A rental firm that hires out shooting gear to clubs, farms and private parties needs a wheeled automatic clay pigeon thrower. One person must be able to take it to a field, load it and shoot for a long session without refilling. Successive throws should vary in direction and height with nobody attending.

Hirers are rarely trained. They tow the thrower over rough turf, leave it in rain and dust, and load it with damp or chipped clays. A jammed clay must not break it. The yard staff have ordinary hand tools and want wear parts they can buy anywhere. Anyone near it must see how far its moving parts reach, and the controls must be able to leave it with no throwing energy stored.

The firm expects a mid-priced product: cost matters, but not more than surviving hire. About 1,000 are wanted a year.

| Need | Target or limit |
|---|---|
| Clays | 180 on board, 108 × 28 mm, 105 g each |
| Next clay ready | within 2.5 s of a throw |
| Launch speed | at least 18 m/s |
| Launch angles within reach | 10° to 45° above level |
| Unattended variation | at least 40° sideways and 10° in height |
| Supply | 12 V deep-cycle battery, about 250 W |
| Battery and cartridges carried | 45 kg |
| Ground slope in use | up to 5° |
| Parked size, drawbar raised | 2,000 × 1,100 mm |
| Height in use | 1,650 mm |
| Mass without clays and battery | 120 kg |
| Towing | by hand, or at walking pace from a 50.8 mm ball; 750 N pull |
| Ground clearance | at least 100 mm |

**Design reasoning**

**Loads that shape the machine**

The clays weigh 180 × 0.105 = 19 kg and sit high. With 45 kg of gear and a machine of about 106 kg, the wheels carry some 170 kg. Three cases govern: a full magazine leaning back on a slope, the throwing spring at full stretch, and a 750 N pull on the drawbar.

**Choices of layout**

| Question | Taken | Rejected, and why |
|---|---|---|
| Carrier | Four wheels, front-to-rear spacing 675 mm | Two wheels: moving the 45 kg load 300 mm shifts 132 N m onto whoever holds the drawbar |
| Magazine | Six columns of 30 | Four of 45: half as tall again, about 10 N m more lean, and the tilt springs then allow only 4° of slope |
| Throw | Spring, wound by a motor | Direct motor: 73 J in about 0.12 s is 600 W |
| Variation | One motor for sweep and tilt | Another motor of the same size: 26 A, or 312 W |
| Magazine step | Finger on the arm shaft | Own motor: it needs sensing to keep time with the arm |

**Throwing and recocking**

A 40 mm crank stretches the main spring by 80 mm, from 195 to 1,620 N. That stores (195 + 1,620)/2 × 0.08 = 73 J. The estimate is 21 m/s for the clay.

The spring pulls 64 mm below the middle of the lower shaft bearing. The 25 mm shaft sees 1,620 × 64 = 104 N m, or 68 MPa. The pull lies 98 mm below the middle of the two 20 × 20 × 2 head rails, which see about 120 MPa. Both loads return with every throw: the firm is to say how many it expects, and fatigue, also of the spring's hooks, must be worked out.

A self-locking worm gearmotor drives a 90-tooth gear through an 18-tooth pinion. A one-way bearing lets the arm run ahead, and then holds it where its swing ends, near 110°. The motor only has to bring it on to 175°: 65° at 43°/s takes 1.5 s. A limit switch stops it short of dead centre.

The arm is 3 mm aluminium with a bent-up rail. Its rubber lip drives the clay at the height of its mass centre.

**Feeding one clay**

Columns stand on a 134 mm radius, so neighbours are 134 mm apart and the 15 mm guide rods fit between them. Over the last 26° of cocking, the finger pushes one of six pins and turns the magazine 60°. Two hardened knives hold the stack while the lowest clay drops through a 118 mm hole. A ball clutch slips at 25 N m if a clay jams.

**Sweep and tilt from one motor**

A crank roller at 42 mm works in a slotted plate whose pivot is 108 mm from the crank centre. The sweep is 2 × asin(42/108) = 46°. A bevel pair turns an eccentric cam that lifts the front of the tilting platform. The cam turns 3.5 times for each crank turn, so the pattern repeats only after 56 s.

Three springs keep the platform on the cam with 70 N m at the top. A full magazine leaning right back pulls with 47, and with 3.2 more per degree of slope.

| Axis | Needs | Has |
|---|---|---|
| Arm | 43 N m from the spring; about 71 with a full magazine (estimate) | 18.5 × 90/18 = 92 N m before losses; one-way bearing 85 |
| Sweep | about 3 N m (estimate) | 25 × 105/45 = 58 N m |
| Tilt, at the camshaft | up to about 14 N m (estimate) | 25 × 16/24 = 16.7 N m |

Tilt has the thinnest margin. One motor carries both: 14 × 24/16 + 3 × 45/105 = 22 of its 25 N m before losses. If these and the weight of the hand guard called for below use up the rest, an equal bevel pair must go in. Basic elevation is set by hand with four clamping bolts in the cradle.

**Wagon and tow pull**

The 19 × 7-8 tyres are stock. The steering axle swivels whole on a 25 mm kingpin, ±30°, which avoids track rods.

Each steered wheel has a lock: a spring latch, welded to an 8 mm lug on the axle tube, drops its 12 mm pin into one of eight holes in the hub's flange. On the fixed axle the latches could be reached only from the front, where the clay goes. Once one pin is in, swinging the drawbar by up to about 15° brings the other to a hole. On a 5° slope the two pins share 145 × 241.5/55 = 637 N. Both must be drawn out before towing.

The pull acts 193 mm below the kingpin plate: 750 × 0.193 = 145 N m. Bolts 200 mm apart pass it to cross-bolsters. Each bolster takes 362 N at two points 175 mm from its ends, 63 N m, which is 192 MPa from the pull alone in 8 mm plate at the bolt holes. The 5 mm used for the other strips would see 490 MPa, above the yield of S355.

**Materials and processes at 1,000 a year**

| Pieces | Material | Process and what it asks |
|---|---|---|
| Deck angles, rails, axle and drawbar tubes | S355, S235 | Sawn, welded in jigs |
| Plates, lugs, cradle, wobble housing | S355, S235 | Laser-cut, some bent; bush seats reamed after welding |
| Hubs, 4,000 a year | Ductile iron | Sand-cast with 1.5° draft; seats turned |
| Shaft, crank, cam, spur gears | C45 | Turned or laser-cut, some keyed; gears hobbed |
| Index finger | 450 HB wear steel | Laser-cut |
| Knives | 420 stainless | Laser-cut, hardened, ground |
| Arm; guide rods | 5052; 6063 aluminium | Laser-cut and bent; extruded |
| Control box and lid | ASA | Moulded with 1° draft |
| Safety ring | Orange HDPE | Tube, bent warm |

Gearmotors, bearings, bushes, track rollers, bevel gears, wheels, wheel locks, coupler, switches and brushes are bought. Steel is painted, plated or blackened.

**Wiring**

The battery clips feed a gasketed box on the head, with a 25 A fuse at the plus clip. The supply and wobble leads leave through glands, hang in a free loop for the sweep, and pass through a tied bundle of spare lead. Holding the toggle at "disarm" fires a cocked arm and then runs the motor back until the spring is let down.

**Build and service**

The wagon is built first, then the wobble drive on its own plate, the cradle, and the head with its feeder and magazine. The head comes off with four M10 bolts, once its leads to the base are released. Knives, brushes, rubber strip and bushes can be replaced separately, with spanners, hex keys and a screwdriver; the bushes also need a vice or drift.

**Check against the brief**

| Target | Verdict |
|---|---|
| 180 clays | Six columns of 30. The guide rods end about 310 mm above the feed plate, but clays that nest at a 12 mm shoulder stand 29 × 12 + 28 = 376 mm high. The rods must be some 70 mm longer; holding the top clays at full tilt is then to be tested |
| 2.5 s | Met by calculation, 1.5 s after a normal swing; about 4 s from a let-down arm |
| 18 m/s | To be tested; estimate 21 |
| 10° to 45° | The head tilts from about 5° to at least 47°, with the cam's lift. The clay leaves to one side of it, which takes up to 4° off the top: 45° is within reach from mid-sweep to one end, where the platform's 21° and the cradle's 32° leave 53 − 4 = 49°. At the other end 47 − 4 gives only 43°; if the firm needs 45° there too, the cradle's slots must be longer. The clay's true angle is to be measured. The head's rear wall clears the platform by only about 2 mm at the top stop, so its lower edge must be cut back, and further if the slots are made longer |
| 40° and 10° variation | Met: 46°, and at least 12° anywhere in the sweep |
| 12 V, about 250 W | Met: 21 A, 252 W |
| 45 kg carried | To be tested; a deck side sees about 19 MPa |
| 5° slope | Not shown. Both wheel locks hold it at rest only if the turf grips: the slope pulls with 170 × 9.81 × sin 5° = 145 N, and the steering axle carries some 65 kg on the level (estimate). With that axle uphill and the mass centre some 690 mm up (estimate), it loses 145 × 690/675 = 148 N, so its tyres need a grip of 145/(65 × 9.81 − 148) = 0.30, and more with less on the deck. Wet turf and the throw's recoil are to be tested; until then the wheels must be chocked too. The tilt springs hold to about 7° at nominal force; 5° takes 47 + 5 × 3.2 = 63 of their 70 N m, so their tolerance must be set to suit |
| Parked size | Met: about 1,820 × 972 mm, head lowered and centred |
| Height | Met: about 1,480 mm to the magazine's frame at the worst tilt, and about 1,550 mm with the longer guide rods |
| 120 kg | Estimate 106 kg; to be weighed |
| 750 N tow | To be tested as a whole, as is one person's pull over turf; only the bolsters are calculated. The axle load adds to the one nearest the drawbar and must be brought into that sum |
| Clearance | Met under the wagon: about 120 mm at the drawbar's spring rod. A coupler pushed fully down comes within about 20 mm of the ground |
| Jam, visible reach, stored energy | Clutch, orange ring and disarm provided; to be tested, also with damp and chipped clays |
| Wear parts bought anywhere | Partly met: bearings, bushes, rollers, brushes and tyres are stock; knives, rubber strip, wear pad, index finger and the main spring's bronze roller are made for this machine. Would the firm accept a spare set of these with each thrower? |
| Price | Not costed; the parts and labour must be priced before release |

Trade-offs I accept, and hazards that must go before release:
- The clay leaves some 15° to 20° left of the head, so the wagon is aimed to suit.
- There is no transport lock. The head must be lowered and emptied for towing. A captive strap must hold the tilting platform down on its cam wherever the drive stops, which a pin could not; its strength, and the crank's hold on the sweep, are to be worked out for rough turf.
- The ring marks the arm's reach but does not stop a hand. There is no emergency stop, and the disarm toggle's tip is less than 80 mm outside the arm's circle. A stiff wire guard, carried by the head and not by the soft plastic ring, must keep hands out everywhere but where the clay leaves; its weight is to be checked against the tilt drive. The toggle must move to the rail at the drawbar end, beside a latching emergency stop that cuts both drives. Releasing the stop must start neither drive until the toggle has been through "off". A cocked arm stays loaded until the stop is released and the toggle held at "disarm".
- The gears and plain pivots are unsealed and need cleaning between hires. For rain and dust, covers must be added over the gears, and a limit switch with stated sealing chosen.
- The lowered drawbar's stop works on a lever of only 12 mm, so 100 N pressed at the coupler, 970 mm out, puts 7 to 8 kN on it. It must be moved to a longer lever.

The model below still lacks these changes. The guard, the moved toggle, the emergency stop, the transport strap, the longer guide rods, the cut-back rear wall, the gear covers, the sealed limit switch and the drawbar's new stop hold up its release.

design.py (build123d, millimetres) builds the pieces and their assembly, and ends with product, the parts list, where each made piece names the folder of its shop programs. Its other words: bodies: what moves as one, the first standing still; joins: how the copies of a body hold; joints: a tree, each at 0 in the pose drawn; stops: copies that meet at the end of a range; loops: pins that close a linkage; couples: gears, screws, belts and cables; followers: pushed along until they touch; rolls: how it runs on the floor; springs: their two ends; cables: drawn only; order: each copy with the way it comes from, and how far; show: about six seconds of the product at work; along: threaded on before the wire is fixed; pushed: stays until it is moved on; bends: pressed aside as the other moves; carries: the load of its use; yearly: how many are made in a year; spec: the ratings, loads, sizes and flows of such a product; drives: what moves each axis; tools: tool points with their payload. Part 1 of 4:

FILE: design.py
"""Automatic clay thrower: a 180-clay turret head on a wobble base, on a four-wheel wagon."""

from copy import deepcopy
from math import acos, asin, atan, atan2, copysign, cos, degrees, hypot, pi, radians, sin, sqrt, tan

from build123d import *


# ---------------------------------------------------------------- pose, degrees
STEER_POSE, HANDLE_POSE, LAUNCH_POSE, ARM_POSE = 3, 62, 16, 4
STEER_LOCK, HANDLE_DROP, ELEVATION = 30, 78, (5, 35)

# ---------------------------------------------------------------- standard parts
CLEAR = {3: 3.4, 4: 4.5, 5: 5.5, 6: 6.6, 8: 9, 10: 11, 12: 13}
PITCH = {3: 0.5, 4: 0.7, 5: 0.8, 6: 1, 8: 1.25, 10: 1.5, 12: 1.75, 16: 2, 20: 2.5}
FLATS = {3: 5.5, 4: 7, 5: 8, 6: 10, 8: 13, 10: 16, 12: 18, 16: 24, 20: 30}
HEX_HEAD = {5: 3.5, 6: 4, 8: 5.3, 10: 6.4, 12: 7.5}
NUT = {3: 2.4, 4: 3.2, 5: 4.7, 6: 5.2, 8: 6.8, 10: 8.4, 12: 10.8, 16: 14.8}
LOCK_NUT = {3: 4, 4: 5, 5: 6.2, 6: 7, 8: 9.2, 10: 11.4, 12: 14.4, 16: 19.6}
THIN_NUT = {12: 6, 16: 8, 20: 10}
WASHER = {4: (4.3, 9, 0.8), 5: (5.3, 10, 1), 8: (8.4, 16, 1.6), 10: (10.5, 20, 2), 12: (13, 24, 2.5), 16: (17, 30, 3), 20: (21, 37, 3)}
WIDE_WASHER = {4: (4.3, 12, 1), 8: (8.4, 24, 2), 10: (10.5, 30, 2.5), 12: (13.5, 44, 4)}  # ISO 7093; M12 to ISO 7094
ROUND_HEAD = {3: (5.6, 2.4), 4: (8, 3.1), 5: (9.5, 2.75), 6: (10.5, 3.3), 8: (14, 4.4), 10: (17.5, 5.5)}
EYE = {5: (12, 6), 10: (20, 12)}  # DIN 444 head: across, thick
BEARING, SHAFT_BEARING = (20, 42, 12), (25, 47, 12)  # 6004 in the wheels, 6005 on the main shaft
CLUTCH = (25, 52, 15)  # CSK25PP one-way bearing, keyed in both rings
INNER_KEY, OUTER_KEY, CLUTCH_KEYWAY = (8, 5), (6, 4), 2.1  # width and height of its square-ended keys; depth of their ways
KINGPIN_BUSH = (25, 30, 20, 35, 2.5)  # bore, outside, length, flange, flange thickness
SMALL_BUSH = (14, 18, 12, 24, 2)
LARGE_BUSH = (20, 24, 10, 28, 2)
YAW_BUSH = (25, 30, 15, 35, 2.5)
THRUST_WASHER = (14.2, 26, 2)
KEYS = {5: (3, 2.4), 8: (4, 3.3)}  # DIN 6885 width: depth in the shaft, in the hub
RUN, PRESS, SLIP, LEAD, END_PLAY = 0.06, 0.04, 0.02, 0.5, 0.4  # running play, interference, slip fit, lead-in chamfer, axial play
MODULE, BACKLASH = 1.5, 0.12

# ---------------------------------------------------------------- deck and rails
DECK_W, DECK_L, DECK_FRONT, DECK_Z = 490, 1020, -200, 513
RIM_H, RIM_W, RIM_T = 45, 20, 3
DECK_REAR, FLOOR_Z = DECK_FRONT + DECK_L, DECK_Z + RIM_T
MESH_X, MESH_Y, MESH_STRAND, MESH_T = 25, 50, 2.5, 3
STRIP_W, STRIP_T, BOLSTER_T, STRIPS = 40, 5, 8, (-125, 125, 325)  # the bolsters take a tow of 750 N from the axles
RAIL_D, RAIL_WALL, RAIL_Z, RAIL_L, TAIL_L, TAIL_SLOPE = 18, 1.5, 670, 486, 114, 38
RAIL_X, RAIL_Y = DECK_W / 2 - RIM_T / 2, DECK_REAR - RIM_T / 2
ZIG_STEP, ZIG_W, ZIG_START = 96, 26, 792
ZIG_H = RAIL_Z - RAIL_D / 2 - DECK_Z - RIM_H

# ---------------------------------------------------------------- running gear
TYRE_R, TREAD, TREAD_PITCHES, TRACK, WHEELBASE = 241.5, 9.5, 11, 762, 675
BEAD_R, BEAD_HALF, RIM_LIP_R, WELL_R, RIM_SHEET = 101.5, 68, 114, 86, 2  # 8 x 5.5 inch rim
AXLE_D, AXLE_WALL, AXLE_HALF = 35, 2.5, 310
UPRIGHT_D, UPRIGHT_WALL, UPRIGHT_X = 30, 2, 180
PAD_W, PAD_L, PAD_T, PAD_BOLT_X, BOLT_Y = 50, 130, 6, 187.5, 50
PAD_Z = FLOOR_Z - BOLSTER_T - PAD_T
SPINDLE_PLUG, SPINDLE_COLLAR_D, SPINDLE_COLLAR, SPINDLE_THREAD, PLUG_BORE = 40, 27, 16, 27, (22, 32)
HUB_D, HUB_L, HUB_FLANGE_D, HUB_FLANGE_T, HUB_BORE, HUB_STEP_D = 56, 50, 135, 10, 38, 72
HUB_STEP, HUB_PILOT_L, HUB_PILOT_PLAY, HUB_MOUTH, HUB_FILLET, CAST_DRAFT = 6, 7, 0.3, 48, 3, 1.5
HUB_X = AXLE_HALF + SPINDLE_COLLAR
WHEEL_PCD, DISC_T, DISC_HOLE = 110, 5, 88
PARK_X, PARK_T, PARK_HOLE, PARK_BODY, PARK_GAP = 290, 8, 13, (22, 76), 4  # wheel locks; the gap keeps a drawn pin clear of the wheel bolts' ends
KING_T, KING_BOLT_X, KING_BOLT_Y, KING_EDGE, KING_WINDOW = 8, 50, (-150, BOLT_Y), 14, (-36, 36, -148, -72)
KING_COLLAR, SLEEVE_L = 4, 78
KING_Z = FLOOR_Z - BOLSTER_T - KING_T
SLEEVE_TOP = KING_Z - KING_COLLAR - KINGPIN_BUSH[4]
KING_JOURNAL = SLEEVE_L + 2 * KINGPIN_BUSH[4] + END_PLAY
LEG_D, LEG_WALL, LEG_FOOT, LEG_SLOPE = 25, 2, 228, 46
LEG_L = LEG_FOOT / cos(radians(LEG_SLOPE))
PEG_D, PEG_L, PEG_R, STOP_RING_R, STOP_R, STOP_GAP = 16, 18, 48, 30, 58, 3  # steering stop
TONGUE, TONGUE_WALL, TONGUE_BACK, TONGUE_L, TONGUE_SLOPE, CAP_T = 60, 2.5, 30, 200, 11, 3
HINGE_Y, HINGE_Z, CHEEK_T, CHEEK_R = 140, 66, 4, 16
HANDLE_W, HANDLE_H, HANDLE_WALL, HANDLE_START, HANDLE_L = 50, 40, 1.5, 14, 920
HEEL_R, HEEL_ANGLE, HEEL_T, HEEL_L = 38, 8, 4, 170
HANDLE_STOP_D, HANDLE_STOP_R, HEEL_TAIL, HEEL_TAIL_H = 12, 31, 40, 24
PIVOT_D, PIVOT_L, PIVOT_BORE = 18, 59, 12.2
BAR_D, BAR_WALL, BAR_L, BAR_AT, GRIP_D, GRIP_L = 22, 1.5, 364, 760, 28, 105
COUPLER_AT, COUPLER_W, COUPLER_BOLTS, HITCH_BALL = 835, 56, (855, 895), 50.8  # 2 inch hitch ball
LATCH_PIN_D, LATCH_PIN_AT, LATCH_CLIP_D, LATCH_CLIP_X = 8, 930, 3, -33
TRUNNION_D, TRUNNION_DROP, SEAT_D, SEAT_T, SEAT_SPIGOT, NOSE_D, ROD_L, ROD_HOLE = 20, 17, 45, 3, (34, 4), 18, 150, 10.2
HANDLE_PIN_L, HANDLE_PIN_THREAD, ROD_THREAD = 100, 30, 32  # both run on their plain shanks
HANDLE_COIL = (5, 45, 6.4, 19)  # wire, outside, active coils, preload

# ---------------------------------------------------------------- wobble base
HOUSING_W, HOUSING_L, HOUSING_H, HOUSING_T, HOUSING_LIP, HOUSING_Y = 298, 346, 88, 3, 32, -19
SCOOP_L, SCOOP_DEPTH = 214, 46
DRAIN_W, DRAIN_L = 176, 300  # the opening in its floor
HOUSING_Z = FLOOR_Z + MESH_T
HOUSING_BOLTS = [(x, y) for x in (-100, 100) for y in STRIPS[:2]]
BASE_SCREWS = [(x, HOUSING_Y + y) for x in (-130, 130) for y in (-145, 145)]
BASE_T = 5
BASE_Z = HOUSING_Z + HOUSING_H + BASE_T
DRIVE_X, CAM_Y, CAM_Z = -43, -74, 708
CRANK_GEAR_AT, YAW_AT = (0, 30), (48, -67)
DRIVE_TEETH, CRANK_TEETH, GEAR_T, GEAR_LIFT, YAW_THROW = 45, 105, 10, 8, 42
GEAR_Z = BASE_Z + GEAR_LIFT
BEVEL_MODULE, BEVEL_WHEEL, BEVEL_PINION, BEVEL_FACE = 2, 24, 16, 9
WHEEL_BACK, PINION_BACK, PIN_D, PIN_IN = 31, 36, 4, 5  # hub faces from the apex; cross pins
POST_X, POST_W, POST_T, POST_H = 81, 40, 15, 109
DRIVE_POST_D, POST_SOCKET, POST_SCREWS = 30, 35, (8, 24)
WOBBLE_SHAFT, ARM_SHAFT = (20, 8.5, 13, 56), (12, 5, 6, 29)  # of the gearmotors: diameter, flat from the axis, its start, length
CAM_D, CAM_T, CAM_THROW, CAM_CROWN = 70, 20, 17, 50  # the pad leans up to 8 degrees across the crown
CAM_SCREW_D, CAM_SCREW_X = 4, -6  # beside the band that the pad runs on
CAMSHAFT_HALF = POST_X + POST_T + SMALL_BUSH[4] + END_PLAY
MOTOR_SCREW_R, MOTOR_HOLE = 25, 28
YAW_Z, YAW_T, YAW_BOSS_D, YAW_BOSS_L, YAW_BOSS_Z = 645, 8, 40, 30, 624
DOUBLER_D, DOUBLER_T = 90, 6  # under the yaw stub
GEAR_HOLE_D, GEAR_HOLE_R = 38, 46  # they lighten the crank gear
FOLLOWER_D, FOLLOWER_W, FOLLOWER_STUD, FOLLOWER_THREAD = 19, 11, 21, 10  # KR19 track roller
ROLLER_D, ROLLER_W, ROLLER_STUD, ROLLER_THREAD, ROLLER_Y = 26, 12, 23, 12, 135  # KR26 track roller
PITCH_Y, PITCH_Z, LUG_X, LUG_W, LUG_T = 59, 696, 65, 40, 10
PLATFORM_W, PLATFORM_FRONT, PLATFORM_REAR, PLATFORM_T, PLATFORM_UP = 284, -243, 99, 5, 25
PLATFORM_WINDOW = (-72, 72, -78, -26)  # the cradle's floor covers it
PLATFORM_LUG_X = LUG_X - 0.5 - SMALL_BUSH[4] - LUG_T
CUP_D, CUP_WALL, CUP_Y, CUP_L, COLLAR_L, COLLAR_Y = 40, 2, 138, 21, 10, 77.5
SPRING_WELL_D, SPRING_WELL, PLATFORM_WELL = 35, 5, 3  # in the yaw plate and under the platform
PITCH_STOP = 22.9  # the collar lands on the cup; the cam lifts to 21.4 at the end of the sweep
WEAR_W, WEAR_L, WEAR_T, WEAR_Y = 78, 96, 3, -132
WEAR_SCREWS = [(x, y) for x in (-32, 32) for y in (-38, 38)]
FRONT_EYE_Y, FRONT_EYE_UP, PLATFORM_EYE_Y, BASE_EYE_L, PLATFORM_EYE_L = -181, 14, -234, 25, 20
# At the top of the cam the three springs press the pad down with 70 N m; a full turret, tilted right back, pulls with 47, and 3.2 more for each degree of slope.
REAR_COIL, FRONT_COIL, FRONT_HOOK = (3.8, 34, 7.5, 13), (1.8, 17, 32, -19), 7
INNER_COIL = (2.8, 25, 11, 24)  # wound left-handed, inside the rear spring
BRACKET_X, BRACKET_W, BRACKET_H, BRACKET_FOOT, BRACKET_T, BRACKET_SCREW, BRACKET_IN = -62, 90, 48, 30, 2, 30, 18
CRADLE_W, CRADLE_T, CRADLE_FRONT, CRADLE_REAR = 178, 4, -192, 33  # the faces that clamp the nylon washers are left bare of coat
CRADLE_NECK = [(-123, 237), (-123, 281), (-27, 276), (-27, 215)]
CRADLE_BOLTS = [(s * x, y) for x, y in ((68, -170), (42, 18)) for s in (-1, 1)]
PIVOT_Y, PIVOT_Z, LOCK_R, SLOT_W = -105, 262, 60, 10.6

# ---------------------------------------------------------------- head: origin on the arm shaft, on top of the rails
FRAME_W, FRAME_FRONT, FRAME_REAR, BEAM, BEAM_WALL, PLATE_T = 166, -72, 388, 20, 2, 4
TOP_PLATE_REAR, LOW_PLATE_REAR, NOSE_T = 150, 36, 2
HEAD_PIVOT_Y, HEAD_PIVOT_Z, BLOCK_H, BLOCK_T, BLOCK_END = 103, -30, 22, 12, 15
WALL_LOW, WALL_TOP_W, WALL_LIP, WALL_WING = -122, 137, 34, 32
WALL_BAR_L, WALL_BAR_T = 148, 8
SPRING_Z, CRANK_R, SPADE_Y, SPADE_L, SPADE_T = -108, 40, 315, 130, 6
# 195 to 1,620 N, with the spade nut locked at the greatest tension: the knob can only let it off. Its 73 J throw a clay at 21 m/s, some 15 degrees to the left of the head.
MAIN_COIL, MAIN_HOOK = (7, 42, 32, -11), 17
BARREL_D, BARREL_LOW, BARREL_FLANGE_D, BARREL_PCD, BARREL_BORE, BARREL_PLAY = 55, -50, 79, 67, 42, 0.3
BARREL_TOP = 2 * PLATE_T
MAIN_TEETH, PINION_TEETH, MAIN_GEAR_Z, MAIN_GEAR_T, MAIN_FACE, MAIN_LIP = 90, 18, 16, 17, 12, 48
PINION_Y = MODULE * (MAIN_TEETH + PINION_TEETH) / 2
PINION_HUB_D, PINION_HUB_L, PINION_FACE = 22, 10, 14
SHAFT_COLLAR_D, SPACER_D, SHAFT_SPACER_D = 31, 25, 30
CRANK_Z, CRANK_T, CRANK_W, CRANK_NOSE, CRANK_TAIL = -84, 25, 38, 25, 14
SPOT_D, CRANK_SPOT = 8.2, 2.5  # the set bolt enters the shaft
SHEAVE_D, SHEAVE_W, SHEAVE_FLANGE, SHEAVE_BORE, CRANK_SLEEVE_D = 30, 11, 3, 14, 20
ARM_Z, ARM_T, ARM_REACH, ARM_HEEL, ARM_TRAIL, ARM_LEAD, ARM_RAIL = 52, 3, 325, 75, -70, 68, 19
ARM_HUB_D, ARM_FLANGE_D, ARM_FLANGE_T, ARM_NECK_D, ARM_PCD = 62, 72, 5, 35, 50
ARM_SLOTS = [(x, y - 54 * k) for x, y in ((-34, -157), (-11, -144), (12, -137), (35, -131)) for k in range(3)]
RUBBER_T, RUBBER_CAP, RUBBER_END, RUBBER_SCREW_Z, RUBBER_SINK = 5, 2, -50, 10, 0.5
LIP_PROUD, LIP_LOW = 8, 12  # the lip drives the ring above the clay's shoulder, at the height of its mass centre
RUBBER_SCREWS = [-ARM_REACH + 17 + 80 * k for k in range(4)]
# The finger turns the turret from 149 degrees of the arm until it stands cocked at 175. A throw swings on to 110, and one without a clay to 150.
FINGER_Z, FINGER_T, FINGER_HUB_R, FINGER_REACH, FINGER_TIP_R, FINGER_ANGLE, FINGER_HEEL = 63, 15, 20, 34.2, 2, -73.5, (28, -18)
FINGER_TOP = FINGER_Z + FINGER_T
SHAFT_KEY = (8, 7)
CRANK_KEY, ARM_KEY = (CRANK_Z + CRANK_T / 2, 22, KEYS[8][0]), (57, 40, KEYS[8][0])  # middle, length, depth in the shaft
CLUTCH_KEY = (MAIN_GEAR_Z + CLUTCH[2] / 2, CLUTCH[2] + INNER_KEY[0], 3)
FEED_Z, FEED_R, FEED_TAIL_W, TURRET_Y = 99, 180, 150, 48
FEED_TOP = FEED_Z + PLATE_T
TOP_BOSS_D, TOP_BOSS_L, TURRET_BOSS_D, TURRET_BOSS_Z, TURRET_BOSS_L = 30, 21, 36, 93, 27
SHAFT_SHOULDER = FINGER_TOP + WASHER[20][2] + THIN_NUT[20] + 1  # the feed plate rests on a thrust washer there, clear of the nut
TOP_BOSS_Z = SHAFT_SHOULDER + THRUST_WASHER[2] + SMALL_BUSH[4]
COLUMNS, COLUMN_R, COLUMN_D, DROP_D = 6, 134, 114, 118  # for 108 mm clays
POCKET_D, HORN_R, TOP_MOUTH = 112, 1.5, 100  # the carrier's horns keep a column within 3 mm of its place
OUTER_RODS, INNER_RODS = (171, 9.5), (88, 7)  # radius, degrees either side of a spoke
GUIDE_D, GUIDE_L, GUIDE_THREAD, CARRIER_T, CARRIER_R, TOP_T, TOP_HOLE = 15, 286, 17, 3, 180, 2, 104
CARRIER_Z = TURRET_BOSS_Z + TURRET_BOSS_L + LARGE_BUSH[4]
FOOT_D, FOOT_L, FOOT_FLOOR, FOOT_BORE = 16, 15, 3, 11
TURRET_HUB_D, TURRET_HUB_L, TURRET_SEAT_D, TURRET_SPIGOT_D = 45, 40, 16, 26
INDEX_D, INDEX_T, INDEX_PIN_R, INDEX_PIN, INDEX_HOLE, INDEX_PHASE = 44, 10, 14, (6, 20), 5.97, 16
INDEX_Z = TURRET_BOSS_Z - LARGE_BUSH[4] - END_PLAY - INDEX_T
WELL_D, WELL_DEPTH, BALL_D, BALL_R, BALL_HOLE, BALL_POCKET, BALL_SEAT = 39, 19, 8, 14, 8.1, 3.9, 5.5  # overload clutch in the hub
SLIP_PLATE_D, SLIP_PLATE_T, DISCS = 38, 12, 4
DISC_SPRING = (16.3, 31.5, 1.25, 1.85)  # DIN 2093 B: bore, outside, thickness, height under 1010 N
DETENT_R, DETENT_HOLE, PLUNGER_L, PLUNGER_BALL = 55, 5, 30, 8
KNIFE_UP, KNIFE_T, KNIFE_SLOT = 11.5, 2, 3  # the screws set the knives to the clay's shoulder, 10 to 12 high, and the slots set their gap
KNIFE_SPACER = (14, 4, 13)  # rubber: it presses the knife up against its screw heads, and gives if a clay strikes it
OUTER_KNIFE, INNER_KNIFE = (184.5, 209, 41, 200, 16), (60, 86, 44, 69, 22)  # radii, half angle, screws' radius and angle
BRUSHES, BRUSH_L, BRUSH_W, BRUSH_H, BRUSH_SCREW = [(0, 248, 0), (-66, 182, 90)], 60, 10, 8, 20
BRISTLE_D, BRISTLE_L, BRISTLE_LEAN = 0.6, 29, 8
RING_D, RING_WALL, RING_R, RING_Y, RING_CORNER, RING_REAR, RING_GAP = 12, 2, 480, 85, 225, 359, 14
STAY_D, STAY_ANGLE, STAY_FROM, STAY_EYE, STAY_LOOP = 5, 39.5, 195, 5, 8.7
CLIP_X, CLIP_Y, CLIP_W, CLIP_T, RING_UP = 50, 375, 13, 1, 7
KNOB_SLEEVE_D, KNOB_SLEEVE_L, KNOB_D = 18, 26, 58
SHELF_Y, SHELF_L, SWITCH_X, SWITCH_Y, SWITCH_HOLES = 315, 64, -34, 300, 25.4
SWITCH_L, SWITCH_W, SWITCH_H, LEVER_ROOT, LEVER_TIP, LEVER_ROLLER = 49, 17.5, 21, (20, 17.5), (-4.5, 27.75), 9.5
SWITCH_TABS = (18, 0, -18)
SWITCH_Z = ARM_Z - 29  # the roller's top stands 32.5 above the holes, trips at 30.2 and bottoms at 27.8
MOUNT_W, MOUNT_H, MOUNT_FOOT, MOUNT_SCREW = 50, 27, 26, 15
BOX_L, BOX_W, BOX_H, BOX_WALL, BOX_R, LID_H, DRAFT = 104, 90, 44, 2.5, 6, 12, 1
BOX_Y, BOX_Z, BOX_SCREW_X, BOX_POST_D = 316, -42, 12, 8
BOX_POSTS = [(x, y) for x in (-46.5, 46.5) for y in (-39.5, 39.5)]
BOARD_L, BOARD_W, BOARD_T, BOARD_CORNER, BOARD_Z, BOARD_AT = 78, 68, 1.6, 3, 10, (-8, 0.5)
BOARD_HOLES = [(x, y) for x in (-35, 35) for y in (-30, 30)]
GASKET_T, GASKET_GAP, GASKET_EAR = 1, 0.8, 13  # free and squeezed
PLUGS = {  # on the board: pin 1, the way its row runs, pitch, height
    "battery": ((-13.4, -8), 180, 7.2, 16), "arm motor": ((9.6, -4.5), 180, 7.2, 16), "wobble": ((8, -15), 180, 3.96, 11), "cut-off": ((-8, -27), 0, 3.96, 11),
    "mode": ((15, -14), 0, 2.5, 7), "limit": ((15, -22), 0, 2.5, 7), "pedal": ((33, -6), -90, 2, 6),
}
POWER_D, WOBBLE_D, SIGNAL_D, LEAD_BEND, HANK_HALF = 3.5, 2.5, 1.5, 11, 52
BOX_PORT_Z, GLAND_X, SOCKET_X, TOGGLE_Y, GROMMET_Y = 28, (-26, 4), 28, -8, -6
DRAIN_D, DRAIN_X = 3, 38  # at the box's lowest corner
MOTOR_WAYS, LIMIT_WAYS = [(-2, z) for z in (-2.2, 2.2)], [(2.6, z) for z in (-2.4, 0, 2.4)]  # one hole in the grommet for each core
TOGGLE_W, MODE_TOGGLE_W, TOGGLE_PITCH = 15, 28, 9
SOCKET_POLES = [(-1.7, 0), (0, -1.7), (1.7, 0)]  # armed plus, trigger, minus


def polar(r, angle, centre=(0, 0)):
    return centre[0] + r * cos(radians(angle)), centre[1] + r * sin(radians(angle))


def turn(point, angle):
    return polar(hypot(*point), degrees(atan2(point[1], point[0])) + angle)


def circle_of(r, count, start=0, centre=(0, 0)):
    return [polar(r, start + 360 * k / count, centre) for k in range(count)]


# ---------------------------------------------------------------- sizes that follow from the above
BOLSTERS = [-BOLT_Y, BOLT_Y, *[WHEELBASE + y for y in KING_BOLT_Y]]
PAD_BOLTS, KING_BOLTS = ([(s * x, y) for s in (-1, 1) for y in rows] for x, rows in ((PAD_BOLT_X, BOLSTERS[:2]), (KING_BOLT_X, BOLSTERS[2:])))
HINGE = turn((HINGE_Y, HINGE_Z), TONGUE_SLOPE)  # along and above the tongue
HEEL = polar(HEEL_R, HEEL_ANGLE + TONGUE_SLOPE, HINGE)
HEEL_DOWN = polar(HEEL_R, HEEL_ANGLE + TONGUE_SLOPE - HANDLE_DROP, HINGE)
HANDLE_STOP = polar(-HANDLE_STOP_R, HANDLE_POSE + TONGUE_SLOPE, HINGE)
HEEL_IN_HANDLE = polar(HEEL_R, HEEL_ANGLE - HANDLE_POSE)
ROD_TRAVEL = HEEL[1] + TRUNNION_DROP - hypot(HEEL[0] - HEEL_DOWN[0], HEEL_DOWN[1] + TRUNNION_DROP)
HANDLE_COIL_L = HEEL[1] + TRUNNION_DROP - EYE[10][0] / 2 - TRUNNION_D / 2 - 2 * SEAT_T
CAM_FROM_AXLE = (PITCH_Y - CAM_Y, PITCH_Z - CAM_Z + CAM_THROW)
PITCH_POSE = degrees(asin((CAM_D / 2 - PLATFORM_UP + WEAR_T) / hypot(*CAM_FROM_AXLE)) - atan2(*CAM_FROM_AXLE[::-1]))  # the pad lies on the cam
HEAD_POSE = LAUNCH_POSE - PITCH_POSE
YAW_LINE = degrees(atan2(CRANK_GEAR_AT[1] - YAW_AT[1], CRANK_GEAR_AT[0] - YAW_AT[0]))
MESH_LINE = degrees(atan2(CRANK_GEAR_AT[1] - CAM_Y, CRANK_GEAR_AT[0] - DRIVE_X))
DRIVE_PHASE = (MESH_LINE - (0.5 - (MESH_LINE + 180 - YAW_LINE) * CRANK_TEETH / 360 % 1) * 360 / DRIVE_TEETH) % (360 / DRIVE_TEETH)
GEAR_HOLES = circle_of(GEAR_HOLE_R, 6)[1:]
ROLLER_LINE = degrees(atan2(ROLLER_Y - YAW_AT[1], -YAW_AT[0]))
BASE_REAR = HOUSING_Y + HOUSING_L / 2
BRACKET_SCREWS = [(BRACKET_X + s * BRACKET_SCREW, BASE_REAR - BRACKET_IN) for s in (-1, 1)]
MOTOR_SCREWS = circle_of(MOTOR_SCREW_R, 3, 90)
HEAD_MOTOR_SCREWS = circle_of(MOTOR_SCREW_R, 3, 180, (0, PINION_Y))
BARREL_SCREWS, ARM_SCREWS = circle_of(BARREL_PCD / 2, 4, 45), circle_of(ARM_PCD / 2, 4, 45)
SPOKES = [90 + 360 * k / COLUMNS for k in range(COLUMNS)]
OUTER_AT, INNER_AT = ([polar(r, a + s * off) for a in SPOKES for s in (-1, 1)] for r, off in (OUTER_RODS, INNER_RODS))
INDEX_PINS, BALLS = circle_of(INDEX_PIN_R, COLUMNS, INDEX_PHASE), circle_of(BALL_R, COLUMNS)
KNIFE_SCREWS = [polar(k[3], 90 + s * k[4], (0, TURRET_Y)) for k in (OUTER_KNIFE, INNER_KNIFE) for s in (-1, 1)]
BRUSH_SCREWS = [polar(s * BRUSH_SCREW, a, (x, y)) for x, y, a in BRUSHES for s in (-1, 1)]
STAY_SCREWS = [polar(STAY_FROM, s * STAY_ANGLE - 90, (0, RING_Y)) for s in (-1, 1)]
MOUNT_Y = SWITCH_Y + SWITCH_W / 2
MOUNT_SCREWS = [(SWITCH_X + s * MOUNT_SCREW, MOUNT_Y + MOUNT_FOOT - 9) for s in (-1, 1)]
BOARD_SCREWS = [(BOARD_AT[0] + x, BOARD_AT[1] + y) for x, y in BOARD_HOLES]

ON = (Align.CENTER, Align.CENTER, Align.MIN)
UNDER = (Align.CENTER, Align.CENTER, Align.MAX)
DOWN, TO_RIGHT, TO_LEFT, TO_REAR, TO_FRONT = Rot(180, 0, 0), Rot(0, 90, 0), Rot(0, -90, 0), Rot(-90, 0, 0), Rot(90, 0, 0)
LENGTHWISE, CROSSWISE = Plane.YZ.location, Plane.XZ.location  # plates that stand along and across the wagon


# ================================================================ features used by many pieces
def span(x0, x1, y0, y1, r=0, mode=Mode.ADD):
    """A rectangle between two x and two y in the current sketch."""
    with Locations(((x0 + x1) / 2, (y0 + y1) / 2)):
        RectangleRounded(x1 - x0, y1 - y0, r, mode=mode) if r else Rectangle(x1 - x0, y1 - y0, mode=mode)


def holes(points, d):
    with Locations(*points):
        Circle(d / 2, mode=Mode.SUBTRACT)


def outline(points, mode=Mode.ADD):
    """A polygon in the current sketch; a third number rounds that corner."""
    with BuildSketch() as shape:
        area = sum(a[0] * b[1] - b[0] * a[1] for a, b in zip(points, [*points[1:], points[0]]))
        Polygon(*[p[:2] for p in (points if area > 0 else points[::-1])], align=None)
        for x, y, r in (p for p in points if len(p) > 2):
            fillet(shape.vertices().sort_by_distance((x, y, 0))[0], r)
    add(shape.sketch, mode=mode)


def turned(outside, inside=(), start=0, lead=LEAD, sharp=()):
    """The half section of a turned piece in the XZ plane: steps of (diameter, length), with lead-in chamfers on all but the sharp corners."""
    def chain(steps):
        z, points = start, []
        for d, length in steps:
            points += [(d / 2, z), (d / 2, z + length)]
            z += length
        return points
    corners = chain(outside) + chain(inside or [(0, sum(length for _, length in outside))])[::-1]
    points = []
    for a, b, c in zip([corners[-1], *corners], corners, [*corners[1:], corners[0]]):
        u, v = Vector(a) - Vector(b), Vector(c) - Vector(b)
        if b[0] and v.cross(u).Z > 0 and min(u.length, v.length) > 2.5 * lead and 2 * b[0] not in sharp:
            points += [tuple(Vector(b) + way.normalized() * lead)[:2] for way in (u, v)]
        else:
            points.append(b)
    with BuildSketch(Plane.XZ) as section:
        Polygon(*points, align=None)
    return section.sketch


def tube(d, wall, plane=Plane.XY):
    with BuildSketch(plane) as section:
        Circle(d / 2)
        Circle(d / 2 - wall, mode=Mode.SUBTRACT)
    return section.sketch


def box_tube(w, h, wall, plane=Plane.XY):
    with BuildSketch(plane) as section:
        RectangleRounded(w, h, 2 * wall)
        RectangleRounded(w - 2 * wall, h - 2 * wall, wall, mode=Mode.SUBTRACT)
    return section.sketch


def saw_cut(x, way, mitre=0, bevel=0):
    """Cuts off what lies beyond x (way 1) or before it (way -1) of a bar along X."""
    split(bisect_by=Plane((x, 0, 0), z_dir=(-way, way * tan(radians(mitre)), way * tan(radians(bevel)))))


def bore(at, d, depth):
    """A round hole that goes from a place down that place's Z axis."""
    with Locations(at):
        Cylinder(d / 2, depth, align=UNDER, mode=Mode.SUBTRACT)


def drilled(at, d, depth):
    bore(at, d, depth)
    with Locations(at * Pos(0, 0, -depth)):
        Cone(0, d / 2, d / 2 / tan(radians(59)), align=UNDER, mode=Mode.SUBTRACT)


def tapped(at, d, depth):
    bore(at, d, depth)
    drilled(at, d - PITCH[d], depth + 3 * PITCH[d])


def countersunk(at, d, depth, sink=0):
    bore(at, CLEAR[d], depth)
    with Locations(at):
        Cone(0, 1.13 * d + sink, 1.13 * d + sink, align=UNDER, mode=Mode.SUBTRACT)


def hub_keyway(d, w, z0, z1, centre=(0, 0), depth=None):
    with Locations((*centre, z0)):
        Box(w, d / 2 + (depth or KEYS[w][1]), z1 - z0, align=(Align.CENTER, Align.MIN, Align.MIN), mode=Mode.SUBTRACT)


def key_seat(d, depth, z):
    """Where a key lies in a shaft along Z, on the shaft's +Y side."""
    return Plane((0, d / 2 - depth, z), x_dir=(0, 0, 1), z_dir=(0, 1, 0))


def flatted(shaft):
    """The bore that fits a gearmotor's shaft, with its flat toward +x."""
    d, flat = shaft[:2]
    with BuildSketch() as section:
        Circle(d / 2)
        span(flat + SLIP, d, -d, d, mode=Mode.SUBTRACT)
    return section.sketch


def key_outline(w, length, plane=Plane.XY):
    with BuildSketch(plane) as section:
        SlotOverall(length, w)
    return section.sketch


def tooth_flank(teeth, module, r):
    """Half the angle that an involute tooth takes at radius r."""
    involute = lambda a: tan(a) - a
    base = module * teeth / 2 * cos(radians(20))
    return degrees((pi / 2 - BACKLASH / module) / teeth + involute(radians(20)) - involute(acos(min(base / r, 1))))


def gear_outline(teeth):
    root, tip = MODULE * (teeth / 2 - 1.25), MODULE * (teeth / 2 + 1)
    foot = max(root, MODULE * teeth / 2 * cos(radians(20)))
    edges = []
    for k in range(teeth):
        a = 360 * k / teeth
        up, down = ([polar(r, a + s * tooth_flank(teeth, MODULE, r)) for r in (foot, (foot + tip) / 2, tip)] for s in (-1, 1))
        low = tooth_flank(teeth, MODULE, root)
        edges += [Edge.make_three_point_arc(*up), Edge.make_three_point_arc(up[2], polar(tip, a), down[2]), Edge.make_three_point_arc(*down[::-1])]
        edges.append(Edge.make_three_point_arc(polar(root, a + low), polar(root, a + 180 / teeth), polar(root, a + 360 / teeth - low)))
        if foot > root:
            edges += [Edge.make_line(polar(root, a - low), up[0]), Edge.make_line(down[0], polar(root, a + low))]
    with BuildSketch() as section:
        add(Face(Wire(edges)))
    return section.sketch


def tip_diameter(teeth):
    return MODULE * (teeth + 2)


def gear_blank(outside, inside, pilot=None):
    """pilot: a drilled bore that is broached later."""
    with BuildPart() as p:
        revolve(turned(outside, inside, sharp=[max(outside)[0], pilot]))
    return p.part


def spur_gear(blank, teeth):
    with BuildPart() as p:
        add(blank)
        with BuildSketch():
            Circle(tip_diameter(teeth))
            add(gear_outline(teeth), mode=Mode.SUBTRACT)
        extrude(amount=blank.bounding_box().max.Z, mode=Mode.SUBTRACT)
    return p.part


def coil(sizes, length):
    with BuildPart() as p:
        extrude(tube(sizes[1], sizes[0]), length)
    return p.part


def hooked_coil(sizes, hook, length):
    """A spring that pulls: its last two coils at each end are coned down to a small hook, which is bent less than a full one would be."""
    wire, outside = sizes[:2]
    r, neck, cone = (hook + wire) / 2, hook + 1.5 * wire, 2 * wire
    wall = [(r, neck), ((outside - wire) / 2, neck + cone)]
    wall += [(x, length - z) for x, z in wall[::-1]]
    with BuildPart() as p:
        with BuildSketch(Plane.XZ):
            outline([(x + wire / 2, z) for x, z in wall] + [(x - wire / 2, z) for x, z in wall[::-1]])
        revolve()
        with Locations(*[Pos(0, 0, z) * TO_FRONT for z in (r, length - r)]):
            Torus(r, wire / 2)
        with Locations((r, 0, r), Pos(r, 0, length - r) * DOWN):
            Cylinder(0.45 * wire, neck - r + wire / 4, align=ON)
        Cylinder(outside, length, align=ON, mode=Mode.INTERSECT)  # the length is taken to the middle of the wire
    return p.part


# ================================================================ deck
def rim_angle(length):
    with BuildPart() as p:
        with BuildSketch(Plane.YZ):
            span(0, RIM_W, 0, RIM_T)
            span(0, RIM_T, 0, RIM_H)
        extrude(amount=length)
        saw_cut(0, -1, 45)
        saw_cut(length, 1, -45)
    return p.part


def make_deck_side():
    return rim_angle(DECK_L)


def make_deck_end():
    return rim_angle(DECK_W)


def strip(t, *bolts):
    with BuildPart() as p:
        with BuildSketch():
            Rectangle(DECK_W - 2 * RIM_W, STRIP_W)
            holes([(s * x, 0) for s in (-1, 1) for x in bolts], CLEAR[8])
        extrude(amount=t)
    return p.part


def make_cross_strip():
    return strip(STRIP_T, HOUSING_BOLTS[-1][0])


def make_bolster():
    return strip(BOLSTER_T, KING_BOLT_X, PAD_BOLT_X)


def make_mesh():
    """Flattened expanded steel, sheared to the deck; the bolts pass through its diamonds."""
    half, front, rear = DECK_W / 2 - RIM_T - 0.5, DECK_FRONT + RIM_T + 0.5, DECK_REAR - RIM_T - 0.5
    shrink = 1 - MESH_STRAND * hypot(MESH_X, MESH_Y) / (MESH_X * MESH_Y)
    a, b = shrink * MESH_X / 2, shrink * MESH_Y / 2
    centres = [(i * MESH_X / 2, j * MESH_Y / 2) for i in range(-19, 20) for j in range(-8, 33) if (i + j) % 2]
    diamonds = [Wire.make_polygon([(x - a, y), (x, y - b), (x + a, y), (x, y + b)]) for x, y in centres if abs(x) + a < half - 2 and front + 1 < y - b and y + b < rear - 1]
    with BuildPart() as p:
        sheet = Face(Wire.make_polygon([(-half, front), (half, front), (half, rear), (-half, rear)]), diamonds)
        extrude(sheet, MESH_T, dir=(0, 0, 1), clean=False)
    return p.part


def zigzag(legs):
    with BuildPart() as p:
        with BuildSketch():
            for k in range(legs):
                top, foot = ((k + k % 2) * ZIG_STEP, (k + 1 - k % 2) * ZIG_STEP)
                outline([(top - ZIG_W / 2, ZIG_H), (top + ZIG_W / 2, ZIG_H), (foot + ZIG_W / 2, 0), (foot - ZIG_W / 2, 0)])
        extrude(amount=RIM_T)
    return p.part


def make_side_zigzag():
    return zigzag(5)


def make_end_zigzag():
    return zigzag(4)


def rail_tube(length, start, end):
    """start, end: the mitre and the bevel of each saw cut."""
    with BuildPart() as p:
        extrude(tube(RAIL_D, RAIL_WALL, Plane.YZ.offset(-RAIL_D)), length + 2 * RAIL_D)
        saw_cut(0, -1, *start)
        saw_cut(length, 1, *end)
    return p.part


END_RAIL = (2 * RAIL_X, (-45, 0), (45, 0))
LEFT_RAIL = (RAIL_L, (45, 0), (0, TAIL_SLOPE / 2))
RIGHT_RAIL = (RAIL_L, (-45, 0), (0, TAIL_SLOPE / 2))
RAIL_TAIL = (TAIL_L, (0, -TAIL_SLOPE / 2), (0, 0))


def make_end_rail():
    return rail_tube(*END_RAIL)


def make_left_rail():
    return rail_tube(*LEFT_RAIL)


def make_right_rail():
    return rail_tube(*RIGHT_RAIL)


def make_rail_tail():
    return rail_tube(*RAIL_TAIL)


# ================================================================ axles and wheels
def make_axle_tube():
    with BuildPart() as p:
        extrude(tube(AXLE_D, AXLE_WALL), AXLE_HALF, both=True)
    return p.part


def make_spindle():
    with BuildPart() as p:
        revolve(turned([(AXLE_D - 2 * AXLE_WALL - 0.3, SPINDLE_PLUG), (SPINDLE_COLLAR_D, SPINDLE_COLLAR), (BEARING[0] - SLIP, HUB_L - 0.5), (16, SPINDLE_THREAD)], start=-SPINDLE_PLUG))
        drilled(Pos(0, 0, -SPINDLE_PLUG) * DOWN, *PLUG_BORE)
    return p.part


def make_upright():
    with BuildPart() as p:
        extrude(tube(UPRIGHT_D, UPRIGHT_WALL), PAD_Z - TYRE_R)
        bore(TO_RIGHT * Pos(0, 0, UPRIGHT_D), AXLE_D, 2 * UPRIGHT_D)
    return p.part


def make_axle_pad():
    with BuildPart() as p:
        with BuildSketch():
            RectangleRounded(PAD_W, PAD_L, 8)
            holes([(PAD_BOLT_X - UPRIGHT_X, s * BOLT_Y) for s in (-1, 1)], CLEAR[8])
            holes([(0, 0)], 8)  # vents the upright
        extrude(amount=PAD_T)
    return p.part


HUB_BACK, HUB_TOP, HUB_PILOT_D = HUB_L - HUB_FLANGE_T, HUB_L + HUB_PILOT_L, DISC_HOLE - HUB_PILOT_PLAY
HUB_SEAT = (BEARING[1] - SLIP, BEARING[2])
HUB_BORES = [HUB_SEAT, (HUB_BORE, HUB_L - 2 * BEARING[2]), HUB_SEAT, (HUB_MOUTH, HUB_PILOT_L)]


def hub_back(low=0):
    """The faces that stay as cast, from the barrel's end to the back of the flange, with draft"""
    step, lean = HUB_BACK - HUB_STEP, tan(radians(CAST_DRAFT))
    return [(HUB_D / 2 - lean * (step - low), low), (HUB_D / 2, step, HUB_FILLET), (HUB_STEP_D / 2 - lean * HUB_STEP, step, 2), (HUB_STEP_D / 2, HUB_BACK, HUB_FILLET)]


def make_hub():
    """The pilot centres the rim."""
    with BuildPart() as p:
        revolve(turned([(HUB_FLANGE_D, HUB_L), (HUB_PILOT_D, HUB_PILOT_L)], HUB_BORES))
        with BuildSketch(Plane.XZ):
            outline([*hub_back(-1), (HUB_FLANGE_D, HUB_BACK), (HUB_FLANGE_D, -1)])
        revolve(mode=Mode.SUBTRACT)
        for at in circle_of(WHEEL_PCD / 2, 4, 45):
            bore(Pos(*at, HUB_L), 10, HUB_FLANGE_T)
        for at in circle_of(WHEEL_PCD / 2, 8, 22.5):  # for the pin of a wheel lock
            bore(Pos(*at, HUB_L), PARK_HOLE, HUB_FLANGE_T)
    return p.part


def spacer(d, hole, length):
    with BuildPart() as p:
        extrude(tube(d, (d - hole) / 2), length)
    return p.part


def make_lock_lug():
    """It carries a wheel lock beside the axle tube."""
    with BuildPart() as p:
        with BuildSketch():
            span(-27, WHEEL_PCD / 2 + 17, -25, 25, 12)
            holes([(0, 0)], AXLE_D + 0.2)
            holes([(WHEEL_PCD / 2, 0)], PARK_BODY[0] + 0.2)
        extrude(amount=PARK_T)
    return p.part


def make_wheel_lock():
    """A spring latch with its pin drawn out; z = 0 is the face that the pin leaves."""
    with BuildPart() as p:
        revolve(turned([(20, 10), (10, 14), PARK_BODY], start=-24 - PARK_BODY[1]))
    return p.part


HUB_SPACER = (SPACER_D, 21, HUB_L - 2 * BEARING[2])


def make_hub_spacer():
    return spacer(*HUB_SPACER)


def make_tyre():
    """z = 0 is its middle plane."""
    crown = TYRE_R - TREAD
    base = [(crown, 13.5), (crown - 4, 34), (217.5, 58), (207, 73), (193, 82.5), (174, 86.5)]
    crest = [(TYRE_R, 12.5), (TYRE_R - 3.5, 36), (228, 61), (214, 77.5), (199, 86), (172, 89.5)]
    bar = [(-37, -7), (-31, -11), (33, -11), (37, 7), (31, 11), (-33, 11)]
    blocks = [[(-37, -7), (-31, -11), (-12, -11), (-12, 11), (-33, 11)], [(-8, -11), (8, -11), (8, 11), (-8, 11)], [(12, -11), (33, -11), (37, 7), (31, 11), (12, 11)]]
    arrow = [(-15, -17), (-5, -18), (16, -6), (16, 6), (-5, 18), (-15, 17), (-15, 7), (-7, 0), (-15, -7)]
    lug = [(-16, -12), (4, -14), (16, -5), (16, 5), (4, 14), (-16, 12), (-16, 5), (-4, 0), (-16, -5)]
    rib = [(-10, -5), (10, -8), (10, 8), (-10, 5)]
    knobs = [(bar, 0, crown, 0, 0, 27), *[(block, 0.5, crown, 0, 0, -29) for block in blocks]]  # outline, part of a pitch, radius, across, lean, twist
    for s, twist in ((-1, 0), (1, 180)):
        knobs.append((arrow, 0.5 - s / 4, 226, s * 39, s * 18, twist))
        knobs += [(lug, 0.5 + s * k, 210, s * 69, s * 45, twist) for k in (-0.03, 0.47)]
        knobs += [(rib, 0.5 + s * k, 187, s * 83, s * 74, twist) for k in (0.22, 0.72)]

    with BuildPart() as tread:
        for points, part, r, across, lean, twist in knobs:
            with BuildSketch(Plane(Rot(0, 0, (part + 2.1) * 360 / TREAD_PITCHES) * Pos(r, 0, across) * Rot(0, -90 - lean, 0) * DOWN).offset(-10)):
                outline([turn(q, twist) for q in points])
            extrude(amount=24)
        with BuildSketch(Plane.XZ):
            outline(crest + [(r, -z) for r, z in crest[::-1]])
        revolve(mode=Mode.INTERSECT)
    with BuildPart() as p:
        with BuildSketch(Plane.XZ):
            with BuildLine():
                Polyline(*base[::-1], *[(r, -z) for r, z in base])
                for s in (-1, 1):
                    ThreePointArc((base[-1][0], s * base[-1][1]), (143, s * 82), (RIM_LIP_R + 1, s * BEAD_HALF))
                Polyline((RIM_LIP_R + 1, BEAD_HALF), (BEAD_R, BEAD_HALF), (BEAD_R, -BEAD_HALF), (RIM_LIP_R + 1, -BEAD_HALF))
            make_face()
        revolve()
        add([deepcopy(tread.part).rotate(Axis.Z, 360 * k / TREAD_PITCHES) for k in range(TREAD_PITCHES)])
        with BuildSketch(Plane.XZ):
            lining = [(crown - 7, 24), (203, 69), (172, 81), (144, 76.5), (RIM_LIP_R + 1, BEAD_HALF - 10), (BEAD_R - 5, BEAD_HALF - 10)]
            outline(lining + [(r, -z) for r, z in lining[::-1]])
        revolve(mode=Mode.SUBTRACT)
    return p.part


def make_rim():
    """Pressed two-piece rim with its valve; z = 0 is the tyre's middle."""
    t, disc = RIM_SHEET, HUB_X + HUB_L - TRACK / 2
    bed = [(RIM_LIP_R, BEAD_HALF + 6), (RIM_LIP_R - 3, BEAD_HALF), (BEAD_R, BEAD_HALF), (BEAD_R, 46), (WELL_R + t, 30)]
    back = [(WELL_R, 31), (BEAD_R - t, 47), (BEAD_R - t, BEAD_HALF + t), (RIM_LIP_R - 4.5, BEAD_HALF + t), (RIM_LIP_R - t, BEAD_HALF + 7)]
    with BuildPart() as p:
        with BuildSketch(Plane.XZ):
            outline(bed + [(r, -z) for r, z in bed[::-1] + back[::-1]] + back)
            span(DISC_HOLE / 2, WELL_R + 1, disc, disc + DISC_T)
        revolve()
        for at in circle_of(WHEEL_PCD / 2, 4, 45):
            bore(Pos(*at, disc + DISC_T), CLEAR[10], DISC_T)
        with Locations(Pos(-WELL_R - 1, 0, 16) * Rot(0, 50, 0)):
            Cylinder(4, 26, align=ON)
    return p.part


# ================================================================ steering and handle
def make_kingpin_plate():
    with BuildPart() as p:
        with BuildSketch():
            span(-KING_BOLT_X - KING_EDGE, KING_BOLT_X + KING_EDGE, KING_BOLT_Y[0] - KING_EDGE, KING_BOLT_Y[1] + KING_EDGE, 10)
            span(*KING_WINDOW, 15, Mode.SUBTRACT)
            holes([(x, y - WHEELBASE) for x, y in KING_BOLTS], CLEAR[8])
            holes([(0, 0)], KINGPIN_BUSH[0] + 0.2)
            holes([(0, -PEG_R)], PEG_D + 0.2)
        extrude(amount=KING_T)
    return p.part


def make_kingpin():
    """z = 0 is the plate's underside; the pin hangs toward +z."""
    with BuildPart() as p:
        revolve(turned([(KINGPIN_BUSH[0], KING_T - 1), (KINGPIN_BUSH[3], KING_COLLAR), (KINGPIN_BUSH[0] - RUN, KING_JOURNAL), (16, SPINDLE_THREAD)], start=1 - KING_T))
    return p.part


def make_stop_peg():
    with BuildPart() as p:
        Cylinder(PEG_D / 2, PEG_L + KING_T - 1, align=ON)
    return p.part


def make_steering_stop():
    with BuildPart() as p:
        with BuildSketch():
            Circle(STOP_RING_R)
            for s in (-1, 1):
                edge = [(s * x, y) for x, y in ((PEG_D / 2, 0), (PEG_D / 2, -STOP_R), (PEG_D / 2 + 16, 4 - STOP_R), (STOP_RING_R - 1, 0))]
                outline([turn(q, s * STEER_LOCK) for q in edge])
            holes([(0, 0)], AXLE_D + 0.2)
        extrude(amount=KING_T)
    return p.part


def make_kingpin_sleeve():
    return spacer(AXLE_D, KINGPIN_BUSH[1], SLEEVE_L)


LEG_COPES = [Rot(0, -LEG_SLOPE, 0), Pos(0, 0, LEG_L) * Rot(0, 90 - LEG_SLOPE, 0)]


def make_leg():
    with BuildPart() as p:
        extrude(tube(LEG_D, LEG_WALL), LEG_L)
        for cope in LEG_COPES:
            bore(cope * Pos(0, 0, 50), AXLE_D, 100)
    return p.part


SPRING_WINDOW = (HEEL[0] - 10, 74, 50, 12)  # middle, length, width, corner
ROD_SLOT = (HEEL[0] + 3, 22, 12)


def make_tongue():
    with BuildPart() as p:
        extrude(box_tube(TONGUE, TONGUE, TONGUE_WALL, Plane.XZ.offset(TONGUE_BACK)), -TONGUE_BACK - TONGUE_L)
        bore(TO_RIGHT * Pos(0, 0, TONGUE), AXLE_D + 0.25, 2 * TONGUE)
        bore(Pos(TONGUE, HEEL[0], -TRUNNION_DROP) * TO_RIGHT, TRUNNION_D, 2 * TONGUE)
        with BuildSketch(Plane.XY.offset(TONGUE / 2)):
            with Locations((0, SPRING_WINDOW[0])):
                RectangleRounded(SPRING_WINDOW[2], SPRING_WINDOW[1], SPRING_WINDOW[3])
        extrude(amount=-2 * TONGUE_WALL, mode=Mode.SUBTRACT)
        with BuildSketch(Plane.XY.offset(-TONGUE / 2)):
            with Locations((0, ROD_SLOT[0])):
                SlotOverall(ROD_SLOT[1], ROD_SLOT[2], rotation=90)
        extrude(amount=2 * TONGUE_WALL, mode=Mode.SUBTRACT)
    return p.part


def make_tongue_cap():
    with BuildPart() as p:
        with BuildSketch():
            RectangleRounded(TONGUE - 2, TONGUE - 2, 5)
        extrude(amount=CAP_T)
    return p.part

def make_tongue_cheek():
    with BuildPart() as p:
        with BuildSketch():
            outline([(45, 8, 4), (HINGE[0] - 7, 8, 4), (HINGE[0] - 7, 40, 20), polar(CHEEK_R, -30, HINGE), polar(CHEEK_R, 135, HINGE), (45, 35, 10)])
            with Locations(HINGE):
                Circle(CHEEK_R)
            holes([HINGE], 12.3)
            holes([HANDLE_STOP], HANDLE_STOP_D + 0.3)
        extrude(amount=CHEEK_T)
    return p.part


def make_handle_stop():
    """The tails of the heel plates land on it when the handle stands up."""
    with BuildPart() as p:
        Cylinder(HANDLE_STOP_D / 2, TONGUE + 2 * CHEEK_T, align=ON)
    return p.part


def make_handle_tube():
    with BuildPart() as p:
        extrude(box_tube(HANDLE_W, HANDLE_H, HANDLE_WALL, Plane.XZ.offset(-HANDLE_START)), HANDLE_START - HANDLE_L)
        for y, d in HANDLE_HOLES:
            bore(Pos(HANDLE_W, y, 0) * TO_RIGHT, d, 2 * HANDLE_W)
    return p.part


CRUSH_TUBE = (15, 11, HANDLE_W)
HANDLE_HOLES = [(BAR_AT, BAR_D + 0.25), *[(y, CRUSH_TUBE[0] + 0.25) for y in COUPLER_BOLTS]]


def make_crush_tube():  # the coupler's bolts clamp through it; its welds are dressed flush
    return spacer(*CRUSH_TUBE)


def make_heel_plate():
    with BuildPart() as p:
        with BuildSketch():
            h, (x, y) = HANDLE_H / 2 - 4, HEEL_IN_HANDLE
            tail = [(40, h, 30), (10, HEEL_TAIL_H, 30), (-HEEL_TAIL, HEEL_TAIL_H, 6), (-HEEL_TAIL, HANDLE_STOP_D / 2, 2), (-20, HANDLE_STOP_D / 2, 3), (-20, -h, 8)]
            outline([*tail, (6, -20, 8), (x - 12, y - 12, 11), (x + 13, y - 12, 11), (x + 50, -h, 20), (HEEL_L - 20, -h, 6), (HEEL_L, h, 3)])
            holes([(0, 0)], PIVOT_D + 0.25)
            holes([HEEL_IN_HANDLE], 10.2)
        extrude(amount=HEEL_T)
    return p.part


def make_handle_sleeve():
    with BuildPart() as p:
        revolve(turned([(PIVOT_D, PIVOT_L)], [(PIVOT_BORE, PIVOT_L)], -PIVOT_L / 2))
    return p.part


HEEL_SPACER = (15, 11, (HANDLE_W - EYE[10][1]) / 2 - 0.5)


def make_heel_spacer():
    return spacer(*HEEL_SPACER)


def make_crossbar():
    with BuildPart() as p:
        extrude(tube(BAR_D, BAR_WALL), BAR_L / 2, both=True)
    return p.part


def make_grip():
    with BuildPart() as p:
        with BuildSketch(Plane.XZ):
            r, hole = GRIP_D / 2, 0.97 * BAR_D / 2  # stretched onto the crossbar
            outline([(hole, 0), (hole, 3 - GRIP_L), (r + 3, 3 - GRIP_L), (r + 3, 9 - GRIP_L, 2), (r, 11 - GRIP_L), (r, -8), (r + 1, -6), (r + 1, 3, 3), (0, 3), (0, 0)])
        revolve()
    return p.part


def make_coupler():
    """Pressed channel with a ball socket and a latch lever."""
    w, top, ball = HANDLE_W / 2, HANDLE_H / 2, HANDLE_L + 48
    with BuildPart() as p:
        with BuildSketch(Plane.YZ):
            outline([(COUPLER_AT, top + 3), (COUPLER_AT, -14, 5), (ball - 30, -14), (ball, -6), (ball, top + 3)])
        extrude(amount=COUPLER_W / 2, both=True)
        fillet(p.edges().filter_by(Axis.Y).group_by(Axis.Z)[-1], 5)
        with Locations((0, ball, -1)):
            Sphere(HITCH_BALL / 2 + 5, arc_size1=0)
            Cylinder(HITCH_BALL / 2 + 5, 9, align=UNDER)
        with Locations((0, ball, -12)):
            Cylinder(HITCH_BALL / 2 + 9, 3, align=ON)
        with Locations((0, ball, -1)):
            Sphere(HITCH_BALL / 2, mode=Mode.SUBTRACT)
            Cylinder(HITCH_BALL / 2 - 0.1, 20, align=UNDER, mode=Mode.SUBTRACT)
        with BuildSketch(Plane.XZ.offset(-COUPLER_AT)):
            span(-w, w, -40, top, 2.5)
        extrude(amount=COUPLER_AT - ball + 32, mode=Mode.SUBTRACT)
        with BuildSketch(Plane.YZ):
            outline([(ball - 32, top + 2), (ball - 36, top + 16, 6), (ball - 100, top + 11, 3), (ball - 100, top + 6), (ball - 62, top + 7), (ball - 58, top + 2)])
        extrude(amount=11, both=True)
        for y in COUPLER_BOLTS:
            bore(Pos(HANDLE_W, y, 0) * TO_RIGHT, CLEAR[10], 2 * HANDLE_W)
        with Locations(Pos(LATCH_CLIP_X - 5, LATCH_PIN_AT) * TO_RIGHT):
            Cylinder(LATCH_PIN_D / 2, COUPLER_W / 2 + 7 - LATCH_CLIP_X, align=ON)
        bore(Pos(LATCH_CLIP_X, LATCH_PIN_AT + LATCH_PIN_D / 2) * TO_REAR, LATCH_CLIP_D + 0.1, LATCH_PIN_D)
    return p.part


def make_latch_clip():
    """An R-clip: its straight leg passes through the latch pin at the origin, and its waved leg springs over it."""
    with BuildPart() as p:
        with BuildLine() as path:
            Line((-17, 0), (38, 0))
            ThreePointArc((38, 0), (46, 8), (38, 16))
            FilletPolyline((38, 16), (29, 16), (19, 4), (13, 7), (6, 3.6), (0, 6.2), (-6, 3.6), (-17, 9), radius=3)
        with BuildSketch(Plane.YZ.offset(-17)):
            Circle(LATCH_CLIP_D / 2)
        sweep(path=path.wire())
    return p.part


def make_trunnion():
    with BuildPart() as p:
        revolve(turned([(TRUNNION_D - 0.15, TONGUE)], start=-TONGUE / 2))
        bore(TO_RIGHT * Pos(0, 0, TRUNNION_D), ROD_HOLE, 2 * TRUNNION_D)
    return p.part


def make_spring_seat():
    with BuildPart() as p:
        revolve(turned([(SEAT_D, SEAT_T), SEAT_SPIGOT], [(ROD_HOLE, SEAT_T + SEAT_SPIGOT[1])]))
    return p.part


def make_spring_cap():
    """Its nose meets the seat when the handle is down."""
    nose = HANDLE_COIL_L - ROD_TRAVEL - SEAT_SPIGOT[1]
    with BuildPart() as p:
        revolve(turned([(SEAT_D, SEAT_T), (NOSE_D, nose)], [(ROD_HOLE, SEAT_T + nose)]))
    return p.part


def make_handle_spring():
    return coil(HANDLE_COIL, HANDLE_COIL_L)


# ================================================================ wobble base
def channel(width, height, t, lip=0):
    """The section of a bent U that stands on z = 0, inside radius t, with its rims turned in by lip."""
    with BuildSketch(Plane.XZ) as section:
        top = height if lip else height + 4 * t
        span(-width / 2, width / 2, 0, top, 2 * t)
        span(t - width / 2, width / 2 - t, t, top - t, t, Mode.SUBTRACT)
        span(*((lip - width / 2, width / 2 - lip, height / 2) if lip else (-width, width, height)), 2 * top, mode=Mode.SUBTRACT)
    return section.sketch


def make_wobble_housing():
    with BuildPart() as p:
        extrude(channel(HOUSING_W, HOUSING_H, HOUSING_T, HOUSING_LIP), HOUSING_L / 2, both=True)
        with BuildSketch(Plane.YZ):
            with BuildLine():
                edge = HOUSING_H - 3 * HOUSING_T
                ThreePointArc((-SCOOP_L / 2, edge), (0, HOUSING_H - SCOOP_DEPTH), (SCOOP_L / 2, edge))
                Polyline((SCOOP_L / 2, edge), (SCOOP_L / 2, HOUSING_H + 1), (-SCOOP_L / 2, HOUSING_H + 1), (-SCOOP_L / 2, edge))
            make_face()
        extrude(amount=HOUSING_W, both=True, mode=Mode.SUBTRACT)
        for x, y in HOUSING_BOLTS:
            bore(Pos(x, y - HOUSING_Y, HOUSING_T), CLEAR[8], HOUSING_T)
        for x, y in BASE_SCREWS:
            bore(Pos(x, y - HOUSING_Y, HOUSING_H), CLEAR[6], HOUSING_T)
        with BuildSketch():
            RectangleRounded(DRAIN_W, DRAIN_L, 25)
        extrude(amount=HOUSING_T, mode=Mode.SUBTRACT)
    return p.part
